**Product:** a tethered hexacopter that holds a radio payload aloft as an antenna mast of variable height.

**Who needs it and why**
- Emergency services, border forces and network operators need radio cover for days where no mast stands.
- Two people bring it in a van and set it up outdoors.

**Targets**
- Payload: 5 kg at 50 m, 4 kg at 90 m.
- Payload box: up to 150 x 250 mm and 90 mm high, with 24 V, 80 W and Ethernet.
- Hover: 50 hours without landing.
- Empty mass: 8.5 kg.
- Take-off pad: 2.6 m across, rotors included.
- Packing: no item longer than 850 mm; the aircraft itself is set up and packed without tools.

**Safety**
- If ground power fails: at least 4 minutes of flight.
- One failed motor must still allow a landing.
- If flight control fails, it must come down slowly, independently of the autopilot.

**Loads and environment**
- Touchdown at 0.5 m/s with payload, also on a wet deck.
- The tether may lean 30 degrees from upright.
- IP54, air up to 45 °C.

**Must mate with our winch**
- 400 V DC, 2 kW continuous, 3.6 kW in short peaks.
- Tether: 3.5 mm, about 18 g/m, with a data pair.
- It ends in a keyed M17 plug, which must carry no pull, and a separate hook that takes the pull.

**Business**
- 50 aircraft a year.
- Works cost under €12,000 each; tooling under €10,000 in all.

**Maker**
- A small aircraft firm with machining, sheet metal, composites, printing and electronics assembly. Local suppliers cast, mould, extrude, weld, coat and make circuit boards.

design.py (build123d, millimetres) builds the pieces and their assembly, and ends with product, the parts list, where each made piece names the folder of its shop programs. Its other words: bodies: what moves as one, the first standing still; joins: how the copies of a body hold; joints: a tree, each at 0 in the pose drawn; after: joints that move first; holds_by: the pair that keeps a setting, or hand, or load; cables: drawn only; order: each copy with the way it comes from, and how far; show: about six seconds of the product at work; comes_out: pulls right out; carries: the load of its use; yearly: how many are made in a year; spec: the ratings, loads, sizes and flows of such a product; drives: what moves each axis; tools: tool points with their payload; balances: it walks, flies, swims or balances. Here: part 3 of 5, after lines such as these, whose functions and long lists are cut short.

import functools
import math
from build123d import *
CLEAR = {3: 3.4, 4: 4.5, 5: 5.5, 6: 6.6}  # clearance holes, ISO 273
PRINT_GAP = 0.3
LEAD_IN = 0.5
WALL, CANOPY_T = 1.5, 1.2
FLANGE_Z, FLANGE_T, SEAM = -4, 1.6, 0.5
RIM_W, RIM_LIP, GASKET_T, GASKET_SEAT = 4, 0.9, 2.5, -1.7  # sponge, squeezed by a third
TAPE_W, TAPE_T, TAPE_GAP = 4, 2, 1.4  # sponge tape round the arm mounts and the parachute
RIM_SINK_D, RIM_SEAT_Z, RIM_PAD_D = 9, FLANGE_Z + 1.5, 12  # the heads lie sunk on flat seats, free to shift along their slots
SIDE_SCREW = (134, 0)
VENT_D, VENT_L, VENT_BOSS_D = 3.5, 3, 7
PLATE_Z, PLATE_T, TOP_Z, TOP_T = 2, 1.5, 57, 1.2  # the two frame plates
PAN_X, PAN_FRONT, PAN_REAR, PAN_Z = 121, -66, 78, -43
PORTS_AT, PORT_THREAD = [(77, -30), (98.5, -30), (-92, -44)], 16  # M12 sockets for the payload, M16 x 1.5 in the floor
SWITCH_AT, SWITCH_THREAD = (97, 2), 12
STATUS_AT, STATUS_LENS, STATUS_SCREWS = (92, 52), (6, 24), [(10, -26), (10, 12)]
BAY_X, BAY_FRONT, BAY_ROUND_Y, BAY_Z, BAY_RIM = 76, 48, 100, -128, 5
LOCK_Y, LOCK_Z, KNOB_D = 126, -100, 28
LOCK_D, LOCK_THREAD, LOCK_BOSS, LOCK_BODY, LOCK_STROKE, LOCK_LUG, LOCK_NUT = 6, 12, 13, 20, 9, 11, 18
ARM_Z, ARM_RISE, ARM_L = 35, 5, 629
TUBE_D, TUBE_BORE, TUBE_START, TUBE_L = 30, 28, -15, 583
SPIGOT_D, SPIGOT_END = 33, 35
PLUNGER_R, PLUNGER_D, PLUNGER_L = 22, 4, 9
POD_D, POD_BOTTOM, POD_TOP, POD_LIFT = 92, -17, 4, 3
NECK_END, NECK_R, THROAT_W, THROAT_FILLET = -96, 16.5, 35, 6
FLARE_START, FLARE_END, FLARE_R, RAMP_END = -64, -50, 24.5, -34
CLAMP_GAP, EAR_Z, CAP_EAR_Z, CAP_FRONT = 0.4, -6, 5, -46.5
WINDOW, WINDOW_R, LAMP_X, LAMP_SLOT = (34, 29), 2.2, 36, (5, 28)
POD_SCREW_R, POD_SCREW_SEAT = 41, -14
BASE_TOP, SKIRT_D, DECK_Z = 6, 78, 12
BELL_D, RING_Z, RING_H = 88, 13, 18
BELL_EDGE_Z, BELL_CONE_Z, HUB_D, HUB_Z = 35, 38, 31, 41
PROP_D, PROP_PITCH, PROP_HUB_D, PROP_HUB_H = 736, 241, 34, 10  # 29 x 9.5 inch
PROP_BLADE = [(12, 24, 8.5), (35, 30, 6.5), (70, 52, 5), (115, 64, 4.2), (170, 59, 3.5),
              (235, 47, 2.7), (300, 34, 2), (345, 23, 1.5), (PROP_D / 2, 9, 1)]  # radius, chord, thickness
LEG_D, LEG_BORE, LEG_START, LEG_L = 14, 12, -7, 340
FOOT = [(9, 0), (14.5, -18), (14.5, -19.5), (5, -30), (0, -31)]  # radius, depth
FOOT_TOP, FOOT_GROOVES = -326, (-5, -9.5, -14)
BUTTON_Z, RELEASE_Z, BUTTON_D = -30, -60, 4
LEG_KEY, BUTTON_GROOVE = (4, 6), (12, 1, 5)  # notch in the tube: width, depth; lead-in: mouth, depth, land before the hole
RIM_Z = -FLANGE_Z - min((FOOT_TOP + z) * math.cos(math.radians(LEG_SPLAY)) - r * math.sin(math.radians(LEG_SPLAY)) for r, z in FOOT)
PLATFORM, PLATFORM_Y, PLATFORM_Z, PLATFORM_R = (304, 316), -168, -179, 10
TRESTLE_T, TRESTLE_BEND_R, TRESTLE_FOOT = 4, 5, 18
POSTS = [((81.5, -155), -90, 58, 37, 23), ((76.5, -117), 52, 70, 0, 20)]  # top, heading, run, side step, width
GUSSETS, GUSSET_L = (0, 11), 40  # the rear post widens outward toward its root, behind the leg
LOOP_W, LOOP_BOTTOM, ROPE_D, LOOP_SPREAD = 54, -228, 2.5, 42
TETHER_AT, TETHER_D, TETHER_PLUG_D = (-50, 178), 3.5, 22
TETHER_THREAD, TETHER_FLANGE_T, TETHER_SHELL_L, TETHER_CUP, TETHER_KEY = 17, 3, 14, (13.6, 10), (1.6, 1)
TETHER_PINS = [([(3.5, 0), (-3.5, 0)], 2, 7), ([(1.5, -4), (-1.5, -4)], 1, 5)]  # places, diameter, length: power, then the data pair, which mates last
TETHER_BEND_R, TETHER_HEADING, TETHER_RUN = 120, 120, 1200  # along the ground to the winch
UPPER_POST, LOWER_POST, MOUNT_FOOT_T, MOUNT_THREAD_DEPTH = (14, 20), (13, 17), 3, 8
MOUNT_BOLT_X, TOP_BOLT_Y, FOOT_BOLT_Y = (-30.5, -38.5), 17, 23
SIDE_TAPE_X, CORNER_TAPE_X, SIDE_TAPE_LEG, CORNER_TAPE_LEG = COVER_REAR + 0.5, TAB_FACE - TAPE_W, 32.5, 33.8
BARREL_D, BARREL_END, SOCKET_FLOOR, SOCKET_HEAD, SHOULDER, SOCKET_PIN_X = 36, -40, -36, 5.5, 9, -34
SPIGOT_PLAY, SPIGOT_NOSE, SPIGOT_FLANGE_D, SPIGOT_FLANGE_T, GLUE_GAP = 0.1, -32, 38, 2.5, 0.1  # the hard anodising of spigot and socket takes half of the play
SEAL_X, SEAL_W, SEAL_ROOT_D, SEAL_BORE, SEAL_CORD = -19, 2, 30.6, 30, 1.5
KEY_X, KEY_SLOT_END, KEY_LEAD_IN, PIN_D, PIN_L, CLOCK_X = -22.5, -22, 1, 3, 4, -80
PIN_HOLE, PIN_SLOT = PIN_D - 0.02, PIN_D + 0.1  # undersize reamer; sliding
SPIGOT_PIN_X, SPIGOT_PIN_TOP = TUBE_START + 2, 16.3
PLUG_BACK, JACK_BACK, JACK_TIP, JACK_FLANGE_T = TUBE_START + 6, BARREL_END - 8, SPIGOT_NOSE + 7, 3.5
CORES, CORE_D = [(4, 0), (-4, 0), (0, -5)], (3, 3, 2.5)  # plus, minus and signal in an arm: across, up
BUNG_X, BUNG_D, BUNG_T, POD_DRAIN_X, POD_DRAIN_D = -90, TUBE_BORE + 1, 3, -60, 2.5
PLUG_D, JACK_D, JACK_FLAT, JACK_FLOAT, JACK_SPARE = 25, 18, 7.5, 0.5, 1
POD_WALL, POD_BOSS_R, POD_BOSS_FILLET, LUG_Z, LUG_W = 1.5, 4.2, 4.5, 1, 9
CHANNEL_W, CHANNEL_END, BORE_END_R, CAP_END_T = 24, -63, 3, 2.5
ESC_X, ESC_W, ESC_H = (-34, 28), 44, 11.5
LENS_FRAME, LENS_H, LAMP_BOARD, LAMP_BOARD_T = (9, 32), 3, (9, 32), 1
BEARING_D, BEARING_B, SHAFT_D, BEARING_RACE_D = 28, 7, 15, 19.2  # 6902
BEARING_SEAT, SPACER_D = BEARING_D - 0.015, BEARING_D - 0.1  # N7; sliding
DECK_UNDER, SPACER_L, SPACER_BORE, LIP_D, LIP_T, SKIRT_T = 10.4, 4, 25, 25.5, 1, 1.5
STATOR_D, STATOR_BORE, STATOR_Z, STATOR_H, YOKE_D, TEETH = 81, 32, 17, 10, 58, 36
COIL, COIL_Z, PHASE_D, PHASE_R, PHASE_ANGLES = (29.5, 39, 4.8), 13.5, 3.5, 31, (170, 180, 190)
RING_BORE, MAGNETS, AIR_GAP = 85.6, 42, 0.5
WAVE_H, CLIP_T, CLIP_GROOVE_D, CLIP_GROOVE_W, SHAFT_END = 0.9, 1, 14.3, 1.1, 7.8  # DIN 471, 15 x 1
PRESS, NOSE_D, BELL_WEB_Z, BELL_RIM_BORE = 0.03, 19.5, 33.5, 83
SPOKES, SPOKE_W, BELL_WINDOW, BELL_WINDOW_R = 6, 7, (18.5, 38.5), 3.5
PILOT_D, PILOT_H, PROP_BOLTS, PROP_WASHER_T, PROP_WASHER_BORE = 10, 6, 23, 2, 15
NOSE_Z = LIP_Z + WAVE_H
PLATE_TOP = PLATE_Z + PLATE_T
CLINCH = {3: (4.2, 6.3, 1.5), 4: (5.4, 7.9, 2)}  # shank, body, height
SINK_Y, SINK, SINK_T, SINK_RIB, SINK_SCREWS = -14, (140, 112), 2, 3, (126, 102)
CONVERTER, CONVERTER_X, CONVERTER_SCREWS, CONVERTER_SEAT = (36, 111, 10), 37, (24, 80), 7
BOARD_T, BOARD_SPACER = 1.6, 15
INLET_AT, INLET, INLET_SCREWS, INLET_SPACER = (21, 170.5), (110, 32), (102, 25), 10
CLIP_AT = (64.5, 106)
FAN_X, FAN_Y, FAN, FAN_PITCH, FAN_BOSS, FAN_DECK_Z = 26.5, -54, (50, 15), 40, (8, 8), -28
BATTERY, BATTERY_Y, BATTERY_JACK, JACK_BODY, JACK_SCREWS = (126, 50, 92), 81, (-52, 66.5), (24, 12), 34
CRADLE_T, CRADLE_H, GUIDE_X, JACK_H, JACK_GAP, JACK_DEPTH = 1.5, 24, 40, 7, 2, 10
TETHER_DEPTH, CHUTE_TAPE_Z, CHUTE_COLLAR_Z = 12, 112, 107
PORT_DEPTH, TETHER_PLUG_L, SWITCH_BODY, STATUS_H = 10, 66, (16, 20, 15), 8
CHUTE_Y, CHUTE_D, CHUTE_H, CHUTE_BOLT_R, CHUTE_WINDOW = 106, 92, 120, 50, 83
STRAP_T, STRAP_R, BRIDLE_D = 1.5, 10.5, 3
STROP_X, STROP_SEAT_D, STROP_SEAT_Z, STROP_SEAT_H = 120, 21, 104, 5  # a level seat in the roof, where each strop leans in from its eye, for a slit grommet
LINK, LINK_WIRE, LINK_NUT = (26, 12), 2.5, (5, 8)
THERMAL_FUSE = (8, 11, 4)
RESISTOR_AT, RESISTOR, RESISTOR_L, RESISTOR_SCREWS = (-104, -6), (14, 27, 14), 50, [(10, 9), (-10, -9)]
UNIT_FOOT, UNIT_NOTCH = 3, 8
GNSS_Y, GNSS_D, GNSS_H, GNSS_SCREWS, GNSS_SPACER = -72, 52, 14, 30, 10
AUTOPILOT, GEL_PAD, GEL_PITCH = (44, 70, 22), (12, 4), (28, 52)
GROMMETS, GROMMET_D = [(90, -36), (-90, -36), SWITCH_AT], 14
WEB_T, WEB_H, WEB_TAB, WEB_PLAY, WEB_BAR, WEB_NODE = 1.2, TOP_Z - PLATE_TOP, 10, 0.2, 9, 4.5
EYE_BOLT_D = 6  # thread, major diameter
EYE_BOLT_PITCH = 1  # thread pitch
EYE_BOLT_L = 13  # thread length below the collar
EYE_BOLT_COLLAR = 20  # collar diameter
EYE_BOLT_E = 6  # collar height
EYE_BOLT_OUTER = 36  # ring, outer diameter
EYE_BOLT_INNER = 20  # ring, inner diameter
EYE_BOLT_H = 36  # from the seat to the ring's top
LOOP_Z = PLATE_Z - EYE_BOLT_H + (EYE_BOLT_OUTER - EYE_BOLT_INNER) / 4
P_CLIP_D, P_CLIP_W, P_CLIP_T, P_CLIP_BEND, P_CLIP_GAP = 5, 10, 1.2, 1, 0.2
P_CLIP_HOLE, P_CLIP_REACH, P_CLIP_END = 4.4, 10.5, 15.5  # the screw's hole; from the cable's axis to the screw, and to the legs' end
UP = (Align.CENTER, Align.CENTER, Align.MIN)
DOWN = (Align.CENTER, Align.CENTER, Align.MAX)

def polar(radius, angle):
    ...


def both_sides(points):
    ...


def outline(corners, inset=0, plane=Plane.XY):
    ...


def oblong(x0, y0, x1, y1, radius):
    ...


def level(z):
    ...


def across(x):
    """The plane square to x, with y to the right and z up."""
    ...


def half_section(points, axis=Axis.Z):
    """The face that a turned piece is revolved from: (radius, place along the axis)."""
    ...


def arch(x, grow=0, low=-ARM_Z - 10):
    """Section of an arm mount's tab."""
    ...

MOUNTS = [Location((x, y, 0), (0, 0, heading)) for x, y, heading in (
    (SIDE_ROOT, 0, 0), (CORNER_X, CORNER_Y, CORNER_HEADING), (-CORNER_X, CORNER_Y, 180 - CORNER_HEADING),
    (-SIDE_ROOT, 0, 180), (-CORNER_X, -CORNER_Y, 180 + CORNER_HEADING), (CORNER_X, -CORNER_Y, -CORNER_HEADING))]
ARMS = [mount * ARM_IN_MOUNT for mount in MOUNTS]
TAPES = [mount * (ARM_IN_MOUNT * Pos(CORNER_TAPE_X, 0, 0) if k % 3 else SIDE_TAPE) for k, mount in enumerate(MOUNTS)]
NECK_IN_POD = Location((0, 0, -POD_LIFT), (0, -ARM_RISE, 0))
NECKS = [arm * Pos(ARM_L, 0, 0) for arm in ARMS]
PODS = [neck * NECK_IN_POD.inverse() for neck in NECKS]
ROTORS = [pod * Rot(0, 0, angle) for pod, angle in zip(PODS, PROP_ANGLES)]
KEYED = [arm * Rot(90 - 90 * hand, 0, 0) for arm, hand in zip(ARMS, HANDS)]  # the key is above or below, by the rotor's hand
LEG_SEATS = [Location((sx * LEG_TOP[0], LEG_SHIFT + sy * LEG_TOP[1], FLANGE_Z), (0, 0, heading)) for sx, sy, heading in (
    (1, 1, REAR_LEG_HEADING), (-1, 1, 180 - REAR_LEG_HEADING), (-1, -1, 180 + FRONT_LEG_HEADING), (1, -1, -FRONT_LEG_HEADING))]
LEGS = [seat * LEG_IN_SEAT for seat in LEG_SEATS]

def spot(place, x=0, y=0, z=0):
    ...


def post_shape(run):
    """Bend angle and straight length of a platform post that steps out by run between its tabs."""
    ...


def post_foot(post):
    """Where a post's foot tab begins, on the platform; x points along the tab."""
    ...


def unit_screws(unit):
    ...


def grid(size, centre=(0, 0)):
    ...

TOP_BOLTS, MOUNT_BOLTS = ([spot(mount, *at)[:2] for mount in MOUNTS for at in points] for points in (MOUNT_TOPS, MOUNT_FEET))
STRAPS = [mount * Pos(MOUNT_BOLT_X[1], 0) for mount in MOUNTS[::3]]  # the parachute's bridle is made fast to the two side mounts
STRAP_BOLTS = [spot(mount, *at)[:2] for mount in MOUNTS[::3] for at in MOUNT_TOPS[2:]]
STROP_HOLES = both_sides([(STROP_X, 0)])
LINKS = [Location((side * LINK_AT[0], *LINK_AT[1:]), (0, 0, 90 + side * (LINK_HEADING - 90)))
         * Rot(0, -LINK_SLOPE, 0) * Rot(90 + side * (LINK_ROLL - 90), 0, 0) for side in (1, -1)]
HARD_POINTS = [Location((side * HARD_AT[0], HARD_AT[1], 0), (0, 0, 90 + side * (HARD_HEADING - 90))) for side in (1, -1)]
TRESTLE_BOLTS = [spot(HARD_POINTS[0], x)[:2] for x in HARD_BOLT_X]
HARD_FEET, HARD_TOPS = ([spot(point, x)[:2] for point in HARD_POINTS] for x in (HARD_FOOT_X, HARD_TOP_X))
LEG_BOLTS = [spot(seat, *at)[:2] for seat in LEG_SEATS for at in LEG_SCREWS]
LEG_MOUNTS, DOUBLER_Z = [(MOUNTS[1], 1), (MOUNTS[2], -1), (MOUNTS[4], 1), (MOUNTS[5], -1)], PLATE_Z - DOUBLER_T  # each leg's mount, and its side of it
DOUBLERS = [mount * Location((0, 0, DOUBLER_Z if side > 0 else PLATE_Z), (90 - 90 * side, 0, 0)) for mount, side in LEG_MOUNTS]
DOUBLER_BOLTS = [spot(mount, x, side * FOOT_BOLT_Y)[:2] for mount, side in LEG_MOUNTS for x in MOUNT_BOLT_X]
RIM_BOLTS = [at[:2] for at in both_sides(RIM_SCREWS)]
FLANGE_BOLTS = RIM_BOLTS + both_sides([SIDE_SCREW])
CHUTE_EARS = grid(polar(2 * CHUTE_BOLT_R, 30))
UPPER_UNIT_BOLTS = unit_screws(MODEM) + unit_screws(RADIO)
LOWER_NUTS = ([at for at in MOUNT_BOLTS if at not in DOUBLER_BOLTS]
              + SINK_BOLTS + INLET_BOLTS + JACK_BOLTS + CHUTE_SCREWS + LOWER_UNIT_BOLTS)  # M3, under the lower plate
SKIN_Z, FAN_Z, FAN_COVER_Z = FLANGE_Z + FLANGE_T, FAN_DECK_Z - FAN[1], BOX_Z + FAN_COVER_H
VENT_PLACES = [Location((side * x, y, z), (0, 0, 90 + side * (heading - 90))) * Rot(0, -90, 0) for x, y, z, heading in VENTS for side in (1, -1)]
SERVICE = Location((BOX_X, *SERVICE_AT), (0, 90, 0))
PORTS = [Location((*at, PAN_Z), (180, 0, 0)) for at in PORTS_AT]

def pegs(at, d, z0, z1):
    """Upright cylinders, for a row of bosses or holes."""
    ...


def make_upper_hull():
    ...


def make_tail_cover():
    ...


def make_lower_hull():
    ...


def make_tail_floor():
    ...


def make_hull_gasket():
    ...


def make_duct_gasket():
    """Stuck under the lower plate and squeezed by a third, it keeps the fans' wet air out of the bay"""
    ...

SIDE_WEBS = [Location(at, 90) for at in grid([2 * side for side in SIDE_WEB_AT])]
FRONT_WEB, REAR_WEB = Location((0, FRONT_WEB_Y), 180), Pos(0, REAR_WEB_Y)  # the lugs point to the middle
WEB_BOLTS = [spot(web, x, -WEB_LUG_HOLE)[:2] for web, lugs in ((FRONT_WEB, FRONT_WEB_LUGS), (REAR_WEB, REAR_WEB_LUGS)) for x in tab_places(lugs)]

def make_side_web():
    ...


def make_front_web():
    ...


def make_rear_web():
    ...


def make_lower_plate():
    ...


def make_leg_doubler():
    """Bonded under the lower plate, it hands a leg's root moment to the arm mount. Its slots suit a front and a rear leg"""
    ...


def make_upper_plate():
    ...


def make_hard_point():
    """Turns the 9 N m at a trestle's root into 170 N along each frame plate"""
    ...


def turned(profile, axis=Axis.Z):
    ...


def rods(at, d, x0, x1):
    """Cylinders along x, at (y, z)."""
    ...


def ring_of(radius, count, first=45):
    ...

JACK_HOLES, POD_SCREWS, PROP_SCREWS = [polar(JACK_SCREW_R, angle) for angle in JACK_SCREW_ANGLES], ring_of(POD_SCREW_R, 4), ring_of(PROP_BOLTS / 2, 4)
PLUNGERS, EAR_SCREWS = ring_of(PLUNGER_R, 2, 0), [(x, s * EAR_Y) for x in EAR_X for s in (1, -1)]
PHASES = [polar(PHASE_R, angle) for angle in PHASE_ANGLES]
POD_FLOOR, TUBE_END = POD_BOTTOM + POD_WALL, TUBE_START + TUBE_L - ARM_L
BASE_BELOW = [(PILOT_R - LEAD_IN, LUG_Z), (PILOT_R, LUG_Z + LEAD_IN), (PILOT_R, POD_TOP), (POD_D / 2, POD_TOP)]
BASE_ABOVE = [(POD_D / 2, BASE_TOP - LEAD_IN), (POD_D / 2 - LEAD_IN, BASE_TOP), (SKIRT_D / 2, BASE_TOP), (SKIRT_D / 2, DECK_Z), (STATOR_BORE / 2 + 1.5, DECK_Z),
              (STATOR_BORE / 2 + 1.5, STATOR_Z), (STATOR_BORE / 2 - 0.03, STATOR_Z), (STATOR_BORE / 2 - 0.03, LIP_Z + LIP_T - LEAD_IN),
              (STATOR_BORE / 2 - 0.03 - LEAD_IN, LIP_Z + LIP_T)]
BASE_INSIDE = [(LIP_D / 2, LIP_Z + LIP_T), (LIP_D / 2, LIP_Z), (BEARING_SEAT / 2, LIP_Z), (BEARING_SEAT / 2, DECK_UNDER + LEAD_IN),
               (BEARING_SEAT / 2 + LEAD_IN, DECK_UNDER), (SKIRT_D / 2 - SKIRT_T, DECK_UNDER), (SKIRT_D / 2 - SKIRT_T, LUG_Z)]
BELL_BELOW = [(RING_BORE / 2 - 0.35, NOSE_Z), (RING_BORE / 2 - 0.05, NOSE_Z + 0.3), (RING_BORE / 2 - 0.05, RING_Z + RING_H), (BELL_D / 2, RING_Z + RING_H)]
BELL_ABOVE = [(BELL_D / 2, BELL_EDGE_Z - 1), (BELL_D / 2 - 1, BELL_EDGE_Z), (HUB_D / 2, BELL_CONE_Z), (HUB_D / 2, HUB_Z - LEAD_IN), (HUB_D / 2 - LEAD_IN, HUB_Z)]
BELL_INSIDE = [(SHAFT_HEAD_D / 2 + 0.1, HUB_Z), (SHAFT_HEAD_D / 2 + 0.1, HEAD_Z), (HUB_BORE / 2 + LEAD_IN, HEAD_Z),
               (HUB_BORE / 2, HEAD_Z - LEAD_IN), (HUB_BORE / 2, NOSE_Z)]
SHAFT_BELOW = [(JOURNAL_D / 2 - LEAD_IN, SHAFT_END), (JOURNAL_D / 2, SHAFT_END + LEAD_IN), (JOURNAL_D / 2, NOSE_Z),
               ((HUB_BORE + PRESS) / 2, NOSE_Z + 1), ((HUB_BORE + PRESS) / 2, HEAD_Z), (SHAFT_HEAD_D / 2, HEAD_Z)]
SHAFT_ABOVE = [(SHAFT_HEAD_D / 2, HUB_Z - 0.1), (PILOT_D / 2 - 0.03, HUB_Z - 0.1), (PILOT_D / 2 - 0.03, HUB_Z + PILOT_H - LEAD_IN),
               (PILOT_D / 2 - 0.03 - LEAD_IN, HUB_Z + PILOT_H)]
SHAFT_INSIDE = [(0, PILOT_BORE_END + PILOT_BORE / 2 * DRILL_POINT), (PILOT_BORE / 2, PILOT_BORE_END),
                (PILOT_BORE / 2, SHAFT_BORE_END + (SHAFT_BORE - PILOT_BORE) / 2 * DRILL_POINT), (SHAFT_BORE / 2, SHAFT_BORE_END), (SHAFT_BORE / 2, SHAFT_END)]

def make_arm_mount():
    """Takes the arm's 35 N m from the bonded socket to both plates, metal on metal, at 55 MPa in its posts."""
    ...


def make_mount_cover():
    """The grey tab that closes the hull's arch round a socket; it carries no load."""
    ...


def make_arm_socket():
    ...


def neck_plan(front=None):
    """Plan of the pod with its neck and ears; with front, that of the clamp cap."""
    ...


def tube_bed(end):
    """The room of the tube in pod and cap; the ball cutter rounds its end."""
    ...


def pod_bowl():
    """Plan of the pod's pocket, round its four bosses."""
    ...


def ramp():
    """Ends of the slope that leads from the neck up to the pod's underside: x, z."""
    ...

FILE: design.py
def make_pod():
    (x0, z0), (x1, z1) = ramp()
    with BuildPart() as waste:  # what is cut from round the neck, in the neck's own frame
        with Locations((FLARE_END, 0, EAR_Z)):
            Box(70, 70, 30, align=(Align.MAX, Align.CENTER, Align.MAX))
        revolve(half_section([(0, NECK_END - 30), (NECK_R, NECK_END - 30), (NECK_R, FLARE_START), (FLARE_R, FLARE_END), (0, FLARE_END)], Axis.X),
                Axis.X, mode=Mode.SUBTRACT)
    with BuildPart() as pod:
        extrude(neck_plan(), amount=POD_TOP)
        extrude(neck_plan(), amount=POD_BOTTOM)
        with BuildSketch(Plane.XZ):
            end = neck_plan().bounding_box().min.X
            Polygon((end, z1), (end, z0 - 5), (x0 - 5 * (x1 - x0) / (z1 - z0), z0 - 5), (x1, z1), align=None)
        extrude(amount=THROAT_W / 2, both=True)
        add(NECK_IN_POD * waste.part, mode=Mode.SUBTRACT)
        with Locations(NECK_IN_POD * Pos(CAP_FRONT + PRINT_GAP, 0, -CLAMP_GAP)):
            Box(70, 70, 30, align=(Align.MAX, Align.CENTER, Align.MIN), mode=Mode.SUBTRACT)
        add(NECK_IN_POD * tube_bed(TUBE_END + BORE_END_R), mode=Mode.SUBTRACT)
        add([NECK_IN_POD * hole for hole in pegs(EAR_SCREWS, 3, EAR_Z, 0) + pegs([(POD_DRAIN_X, 0)], POD_DRAIN_D, -FLARE_R, 0)], mode=Mode.SUBTRACT)
        extrude(level(POD_FLOOR) * pod_bowl(), amount=POD_TOP - POD_FLOOR, dir=(0, 0, 1), mode=Mode.SUBTRACT)
        add(pegs([(0, 0)], POD_D - 2 * POD_WALL, LUG_Z, POD_TOP), mode=Mode.SUBTRACT)
        extrude(outline(oblong(CHANNEL_END, -CHANNEL_W / 2, RAMP_END, CHANNEL_W / 2, POD_BOSS_FILLET), 0, level(POD_FLOOR)),
                amount=POD_TOP - POD_FLOOR, mode=Mode.SUBTRACT)
        with BuildSketch(level(POD_BOTTOM)):
            RectangleRounded(*WINDOW, WINDOW_R)
            with Locations((LAMP_X, 0)):
                SlotOverall(*LAMP_SLOT[::-1], rotation=90)
        extrude(amount=POD_WALL, mode=Mode.SUBTRACT)
        with Locations([Location((x, y, POD_BOTTOM), (180, 0, 0)) for x, y in POD_SCREWS]):
            CounterBoreHole(CLEAR[3] / 2, 3, POD_SCREW_SEAT - POD_BOTTOM, depth=POD_TOP - POD_BOTTOM)
    return pod.part


def make_clamp_cap():
    with BuildPart() as cap:
        add(rods([(0, 0)], 2 * NECK_R, NECK_END, CAP_FRONT))
        split(bisect_by=level(CLAMP_GAP))
        extrude(level(CLAMP_GAP) * neck_plan(CAP_FRONT), amount=CAP_EAR_Z - CLAMP_GAP, dir=(0, 0, 1))
        add(tube_bed(CAP_FRONT - CAP_END_T), mode=Mode.SUBTRACT)
        add(pegs(EAR_SCREWS, CLEAR[3], 0, CAP_EAR_Z), mode=Mode.SUBTRACT)
        add(pegs([(CLOCK_X, 0)], PIN_HOLE, 0, NECK_R + 1), mode=Mode.SUBTRACT)
    return cap.part


def lug_gap():
    """One of the four gaps that are milled between the lugs of the motor base."""
    reach = LUG_W / math.sqrt(2)
    return Face(Wire.make_polygon([(reach, 0), (POD_D, reach - POD_D), (POD_D, POD_D - reach)]))


def make_motor_base():
    with BuildPart() as base:
        revolve(half_section(BASE_BELOW + BASE_ABOVE + BASE_INSIDE), Axis.Z)
        for k in range(4):
            extrude(Location((0, 0, LUG_Z), (0, 0, 90 * k)) * lug_gap(), amount=POD_TOP - LUG_Z, dir=(0, 0, 1), mode=Mode.SUBTRACT)
        add(pegs(POD_SCREWS, 3, LUG_Z, BASE_TOP), mode=Mode.SUBTRACT)
        add(pegs(PHASES, PHASE_D, DECK_UNDER, DECK_Z), mode=Mode.SUBTRACT)
    return base.part


def make_bearing_spacer():
    with BuildPart() as spacer:
        Cylinder(SPACER_D / 2, SPACER_L, align=UP)
        Cylinder(SPACER_BORE / 2, SPACER_L, align=UP, mode=Mode.SUBTRACT)
    return spacer.part


def spoke_windows(inner, outer, spoke, radius):
    with BuildSketch() as windows:
        Circle(outer)
        Circle(inner, mode=Mode.SUBTRACT)
        with PolarLocations(outer / 2, SPOKES):
            Rectangle(outer + 2, spoke, mode=Mode.SUBTRACT)
        fillet(windows.vertices(), radius)
    return windows.sketch


def make_motor_bell():
    with BuildPart() as bell:
        revolve(half_section(BELL_BELOW + BELL_ABOVE + BELL_INSIDE), Axis.Z)
        with BuildSketch(level(NOSE_Z)):
            Circle(BELL_RIM_BORE / 2)
            Circle(NOSE_D / 2, mode=Mode.SUBTRACT)
        extrude(amount=BELL_WEB_Z - NOSE_Z, mode=Mode.SUBTRACT)
        extrude(level(BELL_WEB_Z) * spoke_windows(*BELL_WINDOW, SPOKE_W, BELL_WINDOW_R), amount=HUB_Z, dir=(0, 0, 1), mode=Mode.SUBTRACT)
        add(pegs(PROP_SCREWS, 3, BELL_WEB_Z, HUB_Z), mode=Mode.SUBTRACT)
    return bell.part


def make_motor_shaft():
    with BuildPart() as shaft:
        revolve(half_section(SHAFT_BELOW + SHAFT_ABOVE + [(0, HUB_Z + PILOT_H)] + SHAFT_INSIDE), Axis.Z)
        with BuildSketch(level(DECK_UNDER)):
            Circle(SHAFT_D)
            Circle(CLIP_GROOVE_D / 2, mode=Mode.SUBTRACT)
        extrude(amount=-CLIP_GROOVE_W, mode=Mode.SUBTRACT)
    return shaft.part


def make_propeller_washer():
    with BuildPart() as washer:
        with BuildSketch():
            Circle(HUB_D / 2 + 1)
            Circle(PROP_WASHER_BORE / 2, mode=Mode.SUBTRACT)
            with Locations(PROP_SCREWS):
                Circle(CLEAR[3] / 2, mode=Mode.SUBTRACT)
        extrude(amount=PROP_WASHER_T)
    return washer.part


def make_tube_bung():
    """Keeps the pod's water out of the tube, which falls toward the plug."""
    with BuildPart() as bung:
        with BuildSketch():
            Circle(BUNG_D / 2)
            for at, d in zip(CORES, CORE_D):
                with Locations(at):
                    Circle(d / 2, mode=Mode.SUBTRACT)
        extrude(amount=BUNG_T)
    return bung.part


def make_lamp_lens():
    with BuildPart() as lens:
        Box(*LENS_FRAME, LENS_H, align=UP)
        with Locations((0, 0, LENS_H)):
            Box(LENS_FRAME[0] - 2, LENS_FRAME[1] - 2, LENS_H - 1, align=DOWN, mode=Mode.SUBTRACT)
        with BuildSketch():
            SlotOverall(LAMP_SLOT[1] - 0.2, LAMP_SLOT[0] - 0.2, rotation=90)
        extrude(amount=0.5 - POD_WALL)
    return lens.part


def make_trestle(side=1):
    """Two posts of the platform, bent from one blank. The tether's 103 N on the wear bar moves the platform 4 mm, with 130 MPa at most in the posts."""
    t, r = TRESTLE_T, TRESTLE_BEND_R
    starts = [Location((*top, FLANGE_Z), (0, 0, heading)) for top, heading, *_ in POSTS]
    with BuildPart() as trestle:
        corners = [spot(start, 0, aside) for start, post, gusset in zip(starts, POSTS, GUSSETS) for aside in (-post[4] / 2 - gusset, post[4] / 2)]
        extrude(Face(Wire.make_polygon(corners)), amount=t, dir=(0, 0, -1))
        for start, post, gusset in zip(starts, POSTS, GUSSETS):
            _, _, run, step, width = post
            angle, length = post_shape(run)
            foot = post_foot(post)
            upper = start * Pos(0, 0, -t - r) * Rot(0, angle, 0) * Pos(0, 0, r)
            with BuildSketch(Plane(upper)):
                Polygon((0, -width / 2), (length, step - width / 2), (length, step + width / 2), (0, width / 2), align=None)
                if gusset:
                    Polygon((0, -width / 2 - gusset), (GUSSET_L, -width / 2), (0, -width / 2), align=None)
            extrude(amount=t)
            for place, outer, low, pivot in ((start, -width / 2 - gusset, -t, -t - r), (foot, -width / 2, 0, t + r)):
                end = Face(Wire.make_polygon([(0, outer, low), (0, width / 2, low), (0, width / 2, low + t), (0, outer, low + t)]))
                revolve(place * end, Axis((0, 0, pivot), (0, 1, 0)).located(place), angle)
            extrude(outline([(0, -width / 2, 0), (TRESTLE_FOOT, -width / 2, 4), (TRESTLE_FOOT, width / 2, 4), (0, width / 2, 0)],
                            0, Plane(foot)), amount=t)
            with Locations(foot * Pos(TRESTLE_FOOT / 2, 0, 0)):
                Cylinder(CLEAR[4] / 2, t, align=UP, mode=Mode.SUBTRACT)
        with Locations([(*at, FLANGE_Z) for at in TRESTLE_BOLTS]):
            Cylinder(CLEAR[5] / 2, t, align=DOWN, mode=Mode.SUBTRACT)
        if side < 0:
            mirror(about=Plane.YZ, mode=Mode.REPLACE)
    return trestle.part


def make_foot():
    with BuildPart() as foot:
        revolve(half_section([(LEG_D / 2, 0), *FOOT, (0, LEG_START - LEG_L - FOOT_TOP), (LEG_D / 2, LEG_START - LEG_L - FOOT_TOP)]), Axis.Z)
        for z in FOOT_GROOVES:
            with Locations((0, 0, z)):
                Torus(FOOT[0][0] + (FOOT[1][0] - FOOT[0][0]) * z / FOOT[1][1] + 0.5, 0.9, mode=Mode.SUBTRACT)
    return foot.part


def make_propeller(hand=1):
    """Two blades; hand 1 turns anticlockwise seen from above."""
    sections = []
    for radius, chord, thick in PROP_BLADE:
        twist = min(math.degrees(math.atan(PROP_PITCH / (2 * math.pi * radius))), radius / 3.5)
        stations = [(0.4, 0), (0.33, 0.42), (0.1, 0.62), (-0.25, 0.45), (-0.6, 0.03), (-0.25, -0.2), (0.1, -0.38), (0.33, -0.32)]
        points = [Vector(radius, hand * u * chord, v * thick).rotate(Axis.X, hand * twist) + Vector(0, 0, PROP_HUB_H / 2) for u, v in stations]
        sections.append(Face(Wire([Edge.make_spline(points[:5]), Edge.make_spline(points[4:] + points[:1])])))
    with BuildPart() as propeller:
        blade = loft(sections)
        add(blade.rotate(Axis.Z, 180))
        Cylinder(PROP_HUB_D / 2, PROP_HUB_H, align=UP)
        Cylinder(PILOT_D / 2, PROP_HUB_H, align=UP, mode=Mode.SUBTRACT)
        with PolarLocations(PROP_BOLTS / 2, 4, 45):
            Cylinder(1.6, PROP_HUB_H, align=UP, mode=Mode.SUBTRACT)
    return propeller.part


def make_left_trestle():
    return make_trestle(-1)


# Bought pieces, drawn to their outer sizes
def ring(outer, bore, height):
    return turned([(bore / 2, 0), (outer / 2, 0), (outer / 2, height), (bore / 2, height)])


def screw(d, length, head, key, top):
    """A screw from the half section of its head, with a hexagon socket."""
    with BuildPart() as piece:
        revolve(half_section([(0, -length), (d * 0.38, -length), (d / 2, d * 0.12 - length), *head, (0, top)]), Axis.Z)
        with BuildSketch(level(top)):
            RegularPolygon(key / 2, 6, major_radius=False)
        extrude(amount=-0.42 * d, mode=Mode.SUBTRACT)
    return piece.part


def make_cap_screw(length):  # ISO 4762 M3
    return screw(3, length, [(1.5, 0), (2.75, 0), (2.75, 2.7), (2.5, 3)], 2.5, 3)


def make_button_screw(d, length):  # ISO 7380
    r, high = 0.95 * d, 0.55 * d
    return screw(d, length, [(d / 2, 0), (r, 0), (r, 0.15 * high), (0.78 * r, 0.66 * high), (0.46 * r, high)], {3: 2, 4: 2.5, 5: 3}[d], high)


def make_tapping_screw(d, length):
    with BuildPart() as piece:
        revolve(half_section([(0, -length), (0.1 * d, -length), (d / 2, 0.8 * d - length), (d / 2, 0), (0.95 * d, 0), (0.95 * d, 0.45 * d),
                              (0.6 * d, 0.8 * d), (0, 0.8 * d)]), Axis.Z)
        with Locations([Location((0, 0, 0.8 * d), (0, 0, turn)) for turn in (0, 90)]):
            Box(d, 0.22 * d, 0.4 * d, align=DOWN, mode=Mode.SUBTRACT)
    return piece.part


def make_clinch_nut(d):
    shank, body, high = CLINCH[d]
    return turned([(d / 2, -0.9), (shank / 2, -0.9), (shank / 2, 0), (body / 2, 0), (body / 2, high), (d / 2, high)])


def make_insert(d, length):
    return turned([(d / 2, -length), (d / 2 + 0.5, -length), (d / 2 + 0.5, 0), (d / 2, 0)])


def make_nut(d, flats, high, collar=0):
    with BuildPart() as nut:
        with BuildSketch():
            RegularPolygon(flats / 2, 6, major_radius=False, rotation=30)
        extrude(amount=high)
        if collar:
            Cylinder(flats / 2 - 0.4, high + collar, align=UP)
        Cylinder(d / 2, high + collar, align=UP, mode=Mode.SUBTRACT)
    return nut.part


def make_pin():
    return turned([(0, 0), (PIN_D / 2 - 0.3, 0), (PIN_D / 2, 0.4), (PIN_D / 2, PIN_L), (0, PIN_L)])


def make_seal():
    with BuildPart() as seal:
        Torus((SEAL_BORE + SEAL_CORD) / 2, SEAL_CORD / 2)
    return seal.part


def make_mount_tape(leg):
    with BuildPart() as tape:
        extrude(arch(0, TAPE_T, -leg), amount=TAPE_W, dir=(1, 0, 0))
        extrude(arch(0), amount=TAPE_W, dir=(1, 0, 0), mode=Mode.SUBTRACT)
    return tape.part


def make_arm_tube():
    with BuildPart() as tube:
        add(rods([(0, 0)], TUBE_D, TUBE_START, TUBE_START + TUBE_L))
        add(rods([(0, 0)], TUBE_BORE, TUBE_START, TUBE_START + TUBE_L), mode=Mode.SUBTRACT)
        add(pegs([(ARM_L + CLOCK_X, 0)], PIN_SLOT, 0, TUBE_D), mode=Mode.SUBTRACT)
        with BuildSketch():  # a notch above and below, in line with the pod's pin
            SlotCenterPoint((TUBE_START, 0), (SPIGOT_PIN_X + LEAD_IN, 0), PIN_SLOT)
        extrude(amount=TUBE_D, both=True, mode=Mode.SUBTRACT)
    return tube.part


def make_leg_tube():
    with BuildPart() as tube:
        add(pegs([(0, 0)], LEG_D, LEG_START - LEG_L, LEG_START))
        add(pegs([(0, 0)], LEG_BORE, LEG_START - LEG_L, LEG_START), mode=Mode.SUBTRACT)
        add(rods([(0, BUTTON_Z), (0, RELEASE_Z)], BUTTON_D + 0.2, 0, LEG_D), mode=Mode.SUBTRACT)
        with Locations((LEG_D / 2, 0, LEG_START)):
            Box(LEG_D / 2, *LEG_KEY, align=DOWN, mode=Mode.SUBTRACT)
    return tube.part


def make_snap_button():
    """A V of spring strip; pressing the lower button draws the upper one out of the socket."""
    x, t, knee = math.sqrt(LEG_BORE**2 - BUTTON_D**2) / 2, 0.5, RELEASE_Z - 22
    with BuildPart() as button:
        with BuildSketch(Plane.XZ):
            Polygon((x, BUTTON_Z + 3), (x - t, BUTTON_Z + 3), (x - t, RELEASE_Z - 3), (0, knee + 2), (t - x, RELEASE_Z - 3), (t - x, RELEASE_Z + 8),
                    (-x, RELEASE_Z + 8), (-x, RELEASE_Z - 3), (0, knee), (x, RELEASE_Z - 3), align=None)
        extrude(amount=BUTTON_D / 2 + 0.05, both=True)
        for z in (BUTTON_Z, RELEASE_Z):
            add(Pos(0, 0, z) * turned([(0, x - t), (BUTTON_D / 2, x - t), (BUTTON_D / 2, LEG_D / 2 + 1.5), (1, LEG_D / 2 + 2.5), (0, LEG_D / 2 + 2.5)], Axis.X))
    return button.part


def make_plunger():
    with BuildPart() as plunger:
        revolve(half_section([(0, 0), (PLUNGER_D / 2 - 0.3, 0), (PLUNGER_D / 2, 0.3), (PLUNGER_D / 2, PLUNGER_L - 0.3), (PLUNGER_D / 2 - 0.3, PLUNGER_L),
                              (0, PLUNGER_L)], Axis.X), Axis.X)
        with Locations((0.45, 0, 0)):
            Sphere(1.25)
        with Locations((PLUNGER_L, 0, 0)):
            Box(1.4, 0.6, PLUNGER_D, mode=Mode.SUBTRACT)
    return plunger.part


def jack_section(x, play=0):
    """The D-shaped nose of the arm's connector."""
    with BuildSketch() as section:
        Circle(JACK_D / 2 + play)
        with Locations((0, JACK_FLAT + play)):
            Rectangle(JACK_D, JACK_D, align=(Align.CENTER, Align.MIN), mode=Mode.SUBTRACT)
    return across(x) * section.sketch.face()


def make_arm_plug():
    """Its floor stays clear of the jack, so that the collar clamps the spigot's flange only."""
    r, mouth, collar = PLUG_D / 2 - 0.05, JACK_D / 2 + 2 * JACK_FLOAT, TUBE_START + 3
    with BuildPart() as plug:
        revolve(half_section([(0, SPIGOT_NOSE + 3), (JACK_FLAT, SPIGOT_NOSE + 3), (mouth, SPIGOT_NOSE), (r, SPIGOT_NOSE), (r, TUBE_START), (r + 1.3, TUBE_START),
                              (r + 1.3, collar), (r - 3, collar), (r - 3, PLUG_BACK), (0, PLUG_BACK)], Axis.X), Axis.X)
        extrude(jack_section(SPIGOT_NOSE, 0.1), amount=JACK_TIP + JACK_SPARE - SPIGOT_NOSE, dir=(1, 0, 0), mode=Mode.SUBTRACT)
        add(pegs([(SPIGOT_PIN_X, 0)], PIN_SLOT, SPIGOT_PIN_TOP - PIN_L - LEAD_IN, PLUG_D), mode=Mode.SUBTRACT)
    return plug.part


def make_arm_jack():
    """It floats on two bushes, which are drawn as one with its flange"""
    with BuildPart() as jack:
        add(rods([(0, 0)], JACK_D, JACK_BACK, SOCKET_FLOOR))
        extrude(jack_section(SOCKET_FLOOR), amount=JACK_TIP - SOCKET_FLOOR, dir=(1, 0, 0))
        with BuildSketch(across(BARREL_END - JACK_FLANGE_T)):
            for y, z in JACK_HOLES:
                SlotCenterPoint((y / 2, z / 2), (y, z), 6.5)
            with Locations(JACK_HOLES):
                Circle(1.6, mode=Mode.SUBTRACT)
        extrude(amount=JACK_FLANGE_T)
    return jack.part


def make_speed_controller():
    with BuildPart() as unit:
        extrude(outline(oblong(ESC_X[0], -ESC_W / 2, ESC_X[1], ESC_W / 2, 6)), amount=ESC_H)
        Box(WINDOW[0] - 2, WINDOW[1] - 2, 3, align=UP, mode=Mode.SUBTRACT)
        with Locations((0, 0, 3)):
            with GridLocations(6, 6, 5, 4):
                Box(3, 3, 2.8 + POD_WALL, align=DOWN)
    return unit.part


def make_bearing_outer():
    """With the balls and both seals."""
    bore, r, lip, c = BEARING_RACE_D / 2 + 0.02, BEARING_D / 2, BEARING_D / 2 - 1.6, 0.3
    side = [(bore, c), (lip, c), (lip, 0), (r - c, 0), (r, c)]
    return turned(side + [(x, BEARING_B - z) for x, z in side[::-1]])


def make_stator_core():
    tip = STATOR_D / 2
    with BuildPart() as core:
        with BuildSketch():
            Circle(tip)
            Circle(tip - 1.2, mode=Mode.SUBTRACT)
            with PolarLocations(tip, TEETH, 180 / TEETH):
                Rectangle(4, 1.5, mode=Mode.SUBTRACT)
            with PolarLocations((tip + YOKE_D / 2) / 2 - 0.6, TEETH):
                Rectangle(tip - YOKE_D / 2, 2.6)
            Circle(YOKE_D / 2)
            Circle(STATOR_BORE / 2, mode=Mode.SUBTRACT)
            add(spoke_windows(STATOR_BORE / 2 + 2.5, YOKE_D / 2 - 3, 3, 1), mode=Mode.SUBTRACT)
        extrude(amount=STATOR_H)
    return core.part


def make_stator_winding():
    inner, outer, wide = COIL
    end_turn = STATOR_Z - COIL_Z
    with BuildPart() as coil:
        with BuildSketch(across(inner)):
            with Locations((0, STATOR_H / 2)):
                SlotOverall(STATOR_H + 2 * end_turn, wide, rotation=90)
                Rectangle(2.6, STATOR_H, mode=Mode.SUBTRACT)
        extrude(amount=outer - inner)
    with BuildPart() as winding:
        add(Pos(0, 0, 1 - end_turn) * ring(2 * inner + 2, 2 * inner - 4, 1.5))
        with PolarLocations(0, TEETH):
            add(coil.part)
    return winding.part


def make_magnet_ring():
    face = STATOR_D / 2 + AIR_GAP
    with BuildPart() as rotor:
        add(ring(BELL_D, RING_BORE, RING_H))
        with Locations((0, 0, STATOR_Z - RING_Z - 1)):
            with PolarLocations(face, MAGNETS):
                Box(RING_BORE / 2 - face + 0.1, 4.8, STATOR_H + 2, align=(Align.MIN, Align.CENTER, Align.MIN))
    return rotor.part


def make_circlip():
    inner = CLIP_GROOVE_D / 2
    with BuildPart() as clip:
        with BuildSketch():
            with Locations((0, 0.4)):
                Circle(inner + 1.8)
            with Locations([(s * 3.4, -inner - 0.8) for s in (1, -1)]):
                Circle(1.9)
                Circle(0.85, mode=Mode.SUBTRACT)
            Circle(inner, mode=Mode.SUBTRACT)
            Rectangle(3.3, 2 * inner, align=(Align.CENTER, Align.MAX), mode=Mode.SUBTRACT)
        extrude(amount=CLIP_T)
    return clip.part


def make_boxed_unit(unit):
    """An electronics module in its case."""
    wide, long, high = unit[1]
    with BuildPart() as case:
        Box(wide, long, high, align=UP)
        fillet(case.edges().filter_by(Axis.Z), 3)
        with Locations((0, 0, high)):
            with GridLocations(5, 0, wide // 5 - 2, 1):
                Box(2, long - 14, 1.5, align=DOWN, mode=Mode.SUBTRACT)
        with Locations([(*at, UNIT_FOOT) for at in unit_screws(((0, 0), unit[1]))]):
            Box(UNIT_NOTCH, UNIT_NOTCH, high, align=UP, mode=Mode.SUBTRACT)
            Cylinder(1.6, UNIT_FOOT, align=DOWN, mode=Mode.SUBTRACT)
    return case.part


def make_brake_resistor():
    with BuildPart() as resistor:
        Box(*RESISTOR, align=UP)
        chamfer(resistor.edges().filter_by(Axis.Y).group_by(Axis.Z)[-1], 3)
        with Locations(RESISTOR_SCREWS):
            Box(UNIT_NOTCH, UNIT_NOTCH + 1, UNIT_FOOT, align=UP)
            Cylinder(1.6, UNIT_FOOT, align=UP, mode=Mode.SUBTRACT)
        with Locations((0, 0, RESISTOR[2] / 2)):
            Cylinder(1.25, RESISTOR_L, rotation=(90, 0, 0))
    return resistor.part


def make_eye_strap():
    with BuildPart() as strap:
        Torus(STRAP_R, STRAP_T, rotation=(0, 90, 0))
        split(bisect_by=Plane.XY)
        with BuildSketch():
            for s in (1, -1):
                SlotCenterPoint((0, s * (TOP_BOLT_Y + STRAP_R) / 2), (0, s * TOP_BOLT_Y), 7)
            with Locations((0, TOP_BOLT_Y), (0, -TOP_BOLT_Y)):
                Circle(CLEAR[3] / 2, mode=Mode.SUBTRACT)
        extrude(amount=STRAP_T)
    return strap.part


def make_quick_link():
    """An oval link with a screw gate, along x."""
    (long, wide), (flats, gate) = LINK, LINK_NUT
    with BuildPart() as link:
        with BuildSketch(level(-LINK_WIRE / 2)):
            SlotOverall(long, wide)
            SlotOverall(long - 2 * LINK_WIRE, wide - 2 * LINK_WIRE, mode=Mode.SUBTRACT)
        extrude(amount=LINK_WIRE)
        fillet(link.edges().filter_by(Axis.Z, reverse=True), 0.45 * LINK_WIRE)
        with BuildSketch(Plane.YZ):
            with Locations(((wide - LINK_WIRE) / 2, 0)):
                RegularPolygon(flats / 2, 6, major_radius=False)
        extrude(amount=gate / 2, both=True)
    return link.part


def make_thermal_fuse():
    with BuildPart() as fuse:
        Box(*THERMAL_FUSE, align=UP)
        fillet(fuse.edges().filter_by(Axis.Z), 1)
    return fuse.part


def make_p_clip():
    r, bend = (P_CLIP_D + P_CLIP_T) / 2, P_CLIP_BEND + P_CLIP_T / 2  # to the middle of the band
    loop_z, leg_z = r + P_CLIP_T / 2, 1.5 * P_CLIP_T + P_CLIP_GAP
    fall = math.degrees(math.asin((loop_z - leg_z - bend) / (r + bend)))
    knee = polar(r + bend, fall)[0]
    with BuildPart() as band:
        with BuildLine(Plane.XZ) as path:
            Line((P_CLIP_END, P_CLIP_T / 2), (0, P_CLIP_T / 2))
            CenterArc((0, loop_z), r, -90, -270 - fall)
            CenterArc((knee, leg_z + bend), bend, 180 - fall, 90 + fall)
            Line((knee, leg_z), (P_CLIP_END, leg_z))
        with BuildSketch(Plane(origin=(P_CLIP_END, 0, P_CLIP_T / 2), x_dir=(0, 1, 0), z_dir=(-1, 0, 0))):
            Rectangle(P_CLIP_W, P_CLIP_T)
        sweep(path=path.line)
        with Locations((P_CLIP_REACH, 0)):
            Cylinder(P_CLIP_HOLE / 2, 10, mode=Mode.SUBTRACT)
        fillet(band.edges().filter_by(Axis.Z).group_by(Axis.X)[-1], 0.4 * P_CLIP_W)
    return band.part


def make_converter():
    with BuildPart() as module:
        Box(*CONVERTER, align=UP)
        chamfer(module.edges().filter_by(Axis.Z), 3)
        with Locations([(*at, CONVERTER[2]) for at in grid(CONVERTER_SCREWS)]):
            CounterBoreHole(1.6, 3, CONVERTER[2] - CONVERTER_SEAT)
    return module.part


def make_autopilot():
    with BuildPart() as unit:
        Box(*AUTOPILOT[:2], AUTOPILOT[2] / 2, align=UP)
        Box(38, 38, AUTOPILOT[2], align=UP)
        fillet(unit.edges().filter_by(Axis.Z), 3)
    return unit.part


def make_gnss():
    with BuildPart() as puck:
        Cylinder(GNSS_D / 2, GNSS_H, align=UP)
        fillet(puck.edges().group_by(Axis.Z)[-1], 5)
        add(pegs(ring_of(GNSS_SCREWS / 2, 2, 0), 3, 0, 7), mode=Mode.SUBTRACT)
    return puck.part


def make_parachute():
    r = CHUTE_D / 2
    with BuildPart() as canister:
        revolve(half_section([(0, 0), (r, 0), (r, CHUTE_H - 5), (r - 1, CHUTE_H - 5), (r - 1, CHUTE_H - 4), (r, CHUTE_H - 4), (r, CHUTE_H + 2),
                              (r - 4, CHUTE_H + 6), (0, CHUTE_H + 8)]), Axis.Z)
        with BuildSketch():
            for x, y in CHUTE_EARS:
                SlotCenterPoint((0.9 * x, 0.9 * y), (x, y), UNIT_NOTCH)
            with Locations(CHUTE_EARS):
                Circle(CLEAR[3] / 2, mode=Mode.SUBTRACT)
        extrude(amount=UNIT_FOOT)
    return canister.part


def make_battery():
    with BuildPart() as pack:
        Box(*BATTERY, align=UP)
        fillet(pack.edges().filter_by(Axis.Z), 4)
        with Locations((BATTERY_JACK[0], BATTERY_JACK[1] - BATTERY_Y, BATTERY[2])):
            Box(JACK_BODY[0] - 4, JACK_BODY[1] - 4, JACK_GAP + JACK_DEPTH, align=UP)
    return pack.part


def make_battery_jack():
    reach = PLATE_TOP - (BAY_Z + 2 + BATTERY[2] + JACK_GAP)
    with BuildPart() as jack:
        with BuildSketch():
            RectangleRounded(JACK_SCREWS + 8, JACK_BODY[1], 3)
        extrude(amount=JACK_H)
        with BuildSketch():
            RectangleRounded(*JACK_BODY, 1)
        extrude(amount=-reach)
        with Locations((0, 0, -reach)):
            Box(JACK_BODY[0] - 3.8, JACK_BODY[1] - 3.8, JACK_DEPTH + JACK_SPARE, align=UP, mode=Mode.SUBTRACT)
        add(pegs(ring_of(JACK_SCREWS / 2, 2, 0), 3.2, 0, JACK_H), mode=Mode.SUBTRACT)
    return jack.part


def make_latch_body():
    """Body of an indexing plunger; x = 0 is its shoulder."""
    with BuildPart() as body:
        add(rods([(0, 0)], LOCK_THREAD, -LOCK_BODY, 0))
        with BuildSketch(Plane.YZ):
            RegularPolygon(7, 6, major_radius=False)
        extrude(amount=4)
        add(rods([(0, 0)], LOCK_D + 0.1, -LOCK_BODY, 4), mode=Mode.SUBTRACT)
    return body.part


def make_latch_knob():
    tip, r = -LOCK_BODY - LOCK_STROKE, KNOB_D / 2
    return turned([(0, tip), (LOCK_D / 2 - 0.6, tip), (LOCK_D / 2, tip + 0.6), (LOCK_D / 2, 4), (6, 4), (6, 9), (9, 11), (r, 12), (r, 15), (r - 4, 18),
                   (3.5, 19), (3.5, 14), (0, 14)], Axis.X)

def make_fan_frame():
    side, high = FAN
    with BuildPart() as frame:
        with BuildSketch():
            RectangleRounded(side, side, 4)
            Circle(side / 2 - 1.4, mode=Mode.SUBTRACT)
            with Locations(grid((FAN_PITCH, FAN_PITCH))):
                Circle(2.15, mode=Mode.SUBTRACT)
        extrude(amount=high)
        with BuildSketch(level(high)):
            Circle(side / 4)
            with PolarLocations(side * 0.36, 3, 90):
                Rectangle(side / 4, 3.5)
        extrude(amount=-2.2)
    return frame.part


def make_fan_rotor():
    side, high = FAN
    with BuildPart() as rotor:
        add(pegs([(0, 0)], side / 2, 0.5, high - 2.5))
        with Locations((0, 0, high / 2 - 1)):
            with PolarLocations(side * 0.33, 7):
                Box(side * 0.23, 12, 0.9, rotation=(45, 0, 0))
    return rotor.part


def make_round_socket():
    """A sealed M12 panel socket, without its coding, simplified. z = 0 is the outside of the wall."""
    return turned([(0, -PORT_DEPTH), (PORT_THREAD / 2, -PORT_DEPTH), (PORT_THREAD / 2, 0), (10, 0), (10, 3.5), (9.5, 4), (6, 4),
                   (6, -5), (4.2, -5), (4.2, 3.5), (0, 3.5)])


def make_dust_cap():
    return turned([(4.4, -3), (6, -3), (6, 4), (10, 4), (10, 14), (7.5, 16.5), (0, 16.5), (0, 4), (4.4, 4)])


def make_tether_socket():
    """A keyed shell round the pins, which are dead until the plug is home; z = 0 is the outside of the wall."""
    r, shell, cup, floor = TETHER_PLUG_D / 2, TETHER_THREAD / 2, TETHER_CUP[0] / 2, TETHER_SHELL_L - TETHER_CUP[1]
    with BuildPart() as socket:
        revolve(half_section([(0, -TETHER_DEPTH), (PORT_THREAD / 2, -TETHER_DEPTH), (PORT_THREAD / 2, 0), (r, 0), (r, TETHER_FLANGE_T),
                              (shell, TETHER_FLANGE_T), (shell, TETHER_SHELL_L), (cup, TETHER_SHELL_L), (cup, floor), (0, floor)]), Axis.Z)
        with Locations((0, cup, floor)):
            Box(TETHER_KEY[0], 2 * TETHER_KEY[1], TETHER_CUP[1], align=UP)
        for at, d, length in TETHER_PINS:
            add(pegs(at, d, floor, floor + length))
    return socket.part


def make_tether_plug():
    """Its sleeves lie 3 mm deep in holes that no finger enters. The coupling nut is drawn as one with the body"""
    r, shell, nose, face = TETHER_PLUG_D / 2, TETHER_THREAD / 2, TETHER_CUP[0] / 2 - 0.1, TETHER_SHELL_L - TETHER_CUP[1] + LEAD_IN
    with BuildPart() as plug:
        revolve(half_section([(0, face), (nose, face), (nose, TETHER_SHELL_L), (shell, TETHER_SHELL_L), (shell, face + 1), (r, face + 1), (r, 21),
                              (9, 22), (9, 42), (5, 48), (3.2, TETHER_PLUG_L), (0, TETHER_PLUG_L)]), Axis.Z)
        with Locations((0, nose, face)):
            Box(TETHER_KEY[0] + 0.2, 2 * TETHER_KEY[1], TETHER_SHELL_L - face, align=UP, mode=Mode.SUBTRACT)
        for at, d, _ in TETHER_PINS:
            add(pegs(at, d + 0.2, face, TETHER_SHELL_L), mode=Mode.SUBTRACT)
    return plug.part


def make_switch_body():
    with BuildPart() as body:
        with Locations((0, 0, -WALL)):
            Box(*SWITCH_BODY, align=DOWN)
            Cylinder(SWITCH_THREAD / 2, 9 + WALL, align=UP)
        add(pegs([(0, 0)], 7.2, 4, 9), mode=Mode.SUBTRACT)
    return body.part


def make_switch_lever():
    with BuildPart() as lever:
        Sphere(3.5)
        Cone(1.8, 2.6, 12, align=UP)
        with Locations((0, 0, 12)):
            Sphere(2.7)
    return lever.part


def make_status_lamp():
    with BuildPart() as lamp:
        extrude(outline(oblong(-6, STATUS_SCREWS[0][1] - 5, STATUS_SCREWS[0][0] + 4, STATUS_SCREWS[1][1] + 5, 2)), amount=STATUS_H)
        with BuildSketch():
            RectangleRounded(*STATUS_LENS, 1)
        extrude(amount=-WALL - 0.5)
        add(pegs(STATUS_SCREWS, 3, 0, 6), mode=Mode.SUBTRACT)
    return lamp.part


def make_eye_bolt_bolt():
    wire = (EYE_BOLT_OUTER - EYE_BOLT_INNER) / 2
    middle = EYE_BOLT_H - EYE_BOLT_OUTER / 2
    with BuildPart() as bolt:
        Cylinder(EYE_BOLT_D / 2, EYE_BOLT_L, align=(Align.CENTER, Align.CENTER, Align.MAX))
        chamfer(bolt.faces().sort_by(Axis.Z)[0].edges(), EYE_BOLT_PITCH * 0.6)
        # the collar rises as a cone into the ring
        Cylinder(EYE_BOLT_COLLAR / 2, 0.45 * EYE_BOLT_E, align=(Align.CENTER, Align.CENTER, Align.MIN))
        with Locations((0, 0, 0.45 * EYE_BOLT_E)):
            Cone(0.49 * EYE_BOLT_COLLAR, 0.28 * wire, 0.55 * EYE_BOLT_E, align=(Align.CENTER, Align.CENTER, Align.MIN))
        with Locations(Location((0, 0, middle), (90, 0, 0))):
            Torus(EYE_BOLT_OUTER / 2 - wire / 2, wire / 2)
    return bolt.part


def make_wire_loop():
    """Wire rope, threaded through the eye and swaged shut; z = 0 is the middle of the eye's bar. Without its ferrule"""
    top, r, low = 4 + ROPE_D / 2 + 0.05, LOOP_W / 2, LOOP_BOTTOM - LOOP_Z + LOOP_W / 2
    with BuildPart() as loop:
        with BuildLine(Plane.XZ) as path:
            lean = math.degrees(math.asin((r - top) / LOOP_SPREAD))
            (a, b), (c, d) = polar(top, lean), polar(r, lean)
            ThreePointArc((-a, b), (0, top), (a, b))
            Line((a, b), (c, d - LOOP_SPREAD))
            RadiusArc((c, d - LOOP_SPREAD), (r, -LOOP_SPREAD), r)
            Line((r, -LOOP_SPREAD), (r, low))
            ThreePointArc((r, low), (0, low - r), (-r, low))
            Line((-r, low), (-r, -LOOP_SPREAD))
            RadiusArc((-r, -LOOP_SPREAD), (-c, d - LOOP_SPREAD), r)
            Line((-c, d - LOOP_SPREAD), (-a, b))
        with BuildSketch(Plane(path.wire() @ 0, z_dir=path.wire() % 0)):
            Circle(ROPE_D / 2)
        sweep(path=path.wire())
    return loop.part


def make_grommet(bore=10):
    r, lip = GROMMET_D / 2, GROMMET_D / 2 + 1.25
    return turned([(bore / 2, -2), (r, -2), (lip, -0.8), (lip, 0), (r, 0), (r, PLATE_T), (lip, PLATE_T), (lip, PLATE_T + 2), (bore / 2, PLATE_T + 2)])


# Places of the copies, in the product's frame
HULL = Pos(0, 0, RIM_Z)
FLIP, ALONG, BACK = Rot(180, 0, 0), Rot(0, 90, 0), Rot(0, -90, 0)
DECK = HULL * Pos(0, PLATFORM_Y, PLATFORM_Z)
mounts, arms, keyed, necks, pods, rotors, seats, legs, ports = (
    [HULL * place for place in places] for places in (MOUNTS, ARMS, KEYED, NECKS, PODS, ROTORS, LEG_SEATS, LEGS, PORTS + [SERVICE]))
fans = [HULL * Pos(side * FAN_X, FAN_Y, FAN_Z) for side in (1, -1)]
SWITCH, INLET_PLACE = HULL * Pos(*SWITCH_AT, PAN_Z) * FLIP, HULL * Pos(*INLET_AT, PLATE_TOP + INLET_SPACER)
TETHER, LOCK = HULL * Pos(*TETHER_AT, FLANGE_Z) * FLIP, HULL * Pos(BAY_X, LOCK_Y, LOCK_Z)
GROUND = Location((*TETHER_AT, 0), (0, 0, TETHER_HEADING))
UPRIGHT = Location((0, WEB_T / 2, PLATE_TOP + WEB_H / 2), (90, 0, 0))
TOP_FACE, SINK_TOP, SWITCH_PIVOT, SWITCH_THROW = TOP_Z + TOP_T, PLATE_TOP + SINK_T, 7, 24
CLIP_H = 2 * P_CLIP_T + P_CLIP_GAP
CLIPS = [Location((*CLIP_AT, PLATE_TOP + k * CLIP_H), (0, 0, 180 * k)) * Pos(-P_CLIP_REACH, 0, 0) for k in range(2)]


def on(points, z, turn=Location(), base=HULL):
    return [base * Pos(x, y, z) * turn for x, y in points]


def each(places, points, z, turn=Location()):
    return [copy for place in places for copy in on(points, z, turn, place)]


def axial(places, points, x, turn=Location()):
    return [place * Pos(x, y, z) * turn for place in places for y, z in points]


def copies(piece, places):
    return [place * piece for place in places]


if __name__ == "__main__":
    clinch_3, insert_3, insert_4 = make_clinch_nut(3), make_insert(3, 4), make_insert(4, 6)
    screw_12, screw_20, button_8, tapping = make_cap_screw(12), make_cap_screw(20), make_button_screw(3, 8), make_tapping_screw(2.9, 9.5)
    button_6, button_20, button_4, clinch_4, pin = make_button_screw(3, 6), make_button_screw(3, 20), make_button_screw(4, 10), make_clinch_nut(4), make_pin()
    spacer_15, socket, panel_nut = ring(6, 3.2, BOARD_SPACER), make_round_socket(), make_nut(PORT_THREAD, 19, 3)
    assembly = Compound(children=[
        HULL * make_lower_hull(),  # Lower hull-1
        HULL * make_tail_floor(),  # Tail floor-1
        HULL * make_upper_hull(),  # Upper hull-1
        HULL * make_tail_cover(),  # Tail cover-1
        HULL * Pos(0, 0, GASKET_SEAT) * make_hull_gasket(),  # Hull gasket-1
        *copies(turned([(0, 0), (VENT_D / 2, 0), (VENT_D / 2, VENT_L), (0, VENT_L)]), [HULL * vent for vent in VENT_PLACES]),  # Vent plug
        *copies(insert_4, on(RIM_BOLTS, 0, FLIP)),  # Rim insert
        *copies(make_button_screw(4, 8), on(FLANGE_BOLTS, RIM_SEAT_Z, FLIP)),  # Rim screw
        HULL * Pos(0, 0, PLATE_Z) * make_lower_plate(),  # Lower plate-1
        HULL * Pos(0, 0, TOP_Z) * make_upper_plate(),  # Upper plate-1
        *copies(make_side_web(), [HULL * web * UPRIGHT for web in SIDE_WEBS]),  # Side web
        HULL * FRONT_WEB * UPRIGHT * make_front_web(),  # Front web-1
        HULL * REAR_WEB * UPRIGHT * make_rear_web(),  # Rear web-1
        *copies(clinch_3, on(WEB_BOLTS, TOP_Z - WEB_T, FLIP)),  # Web nut
        *copies(button_6, on(WEB_BOLTS, TOP_FACE)),  # Web screw
        *copies(clinch_3, on(UPPER_UNIT_BOLTS, TOP_Z, FLIP)),  # Avionics nut
        *copies(clinch_3, on(LOWER_NUTS, PLATE_Z, FLIP)),  # Clinch nut M3
        *copies(clinch_4, on(both_sides([SIDE_SCREW]) + LEG_BOLTS, PLATE_TOP) + on([CLIP_AT], PLATE_Z, FLIP)),  # Clinch nut M4
        *copies(make_leg_doubler(), [HULL * doubler for doubler in DOUBLERS]),  # Leg doubler
        *copies(clinch_3, on(DOUBLER_BOLTS, DOUBLER_Z, FLIP)),  # Doubler nut
        HULL * Pos(0, 0, PLATE_Z - GASKET_T) * make_duct_gasket(),  # Duct gasket-1
        *copies(make_hard_point(), [HULL * point for point in HARD_POINTS]),  # Hard point
        *copies(button_8, on(HARD_FEET, PLATE_Z, FLIP)),  # Hard point foot screw
        *copies(make_button_screw(4, 8), on(HARD_TOPS, TOP_FACE)),  # Hard point top screw
        *copies(make_grommet(), on(GROMMETS, PLATE_Z)),  # Grommet
        *copies(make_arm_mount(), mounts),  # Arm mount
        *copies(make_mount_cover(), mounts),  # Mount cover
        *copies(make_mount_tape(SIDE_TAPE_LEG), [HULL * tape for tape in TAPES[::3]]),  # Side tape
        *copies(make_mount_tape(CORNER_TAPE_LEG), [HULL * tape for k, tape in enumerate(TAPES) if k % 3]),  # Corner tape
        *copies(button_8, on([at for at in TOP_BOLTS if at not in STRAP_BOLTS], TOP_FACE) + on(STRAP_BOLTS, TOP_FACE + STRAP_T)),  # Frame bolt
        *copies(button_8, on(MOUNT_BOLTS, PLATE_TOP + MOUNT_FOOT_T)),  # Mount screw
        *copies(make_eye_strap(), [HULL * strap * Pos(0, 0, TOP_FACE) for strap in STRAPS]),  # Bridle eye
        *copies(make_grommet(BRIDLE_D), on(STROP_HOLES, STROP_SEAT_Z)),  # Strop grommet
        *copies(make_quick_link(), [HULL * link for link in LINKS]),  # Quick link
        *copies(make_arm_socket(), keyed),  # Arm socket
        *copies(pin, each(arms, [(SOCKET_PIN_X, 0)], SPIGOT_D / 2)),  # Socket pin
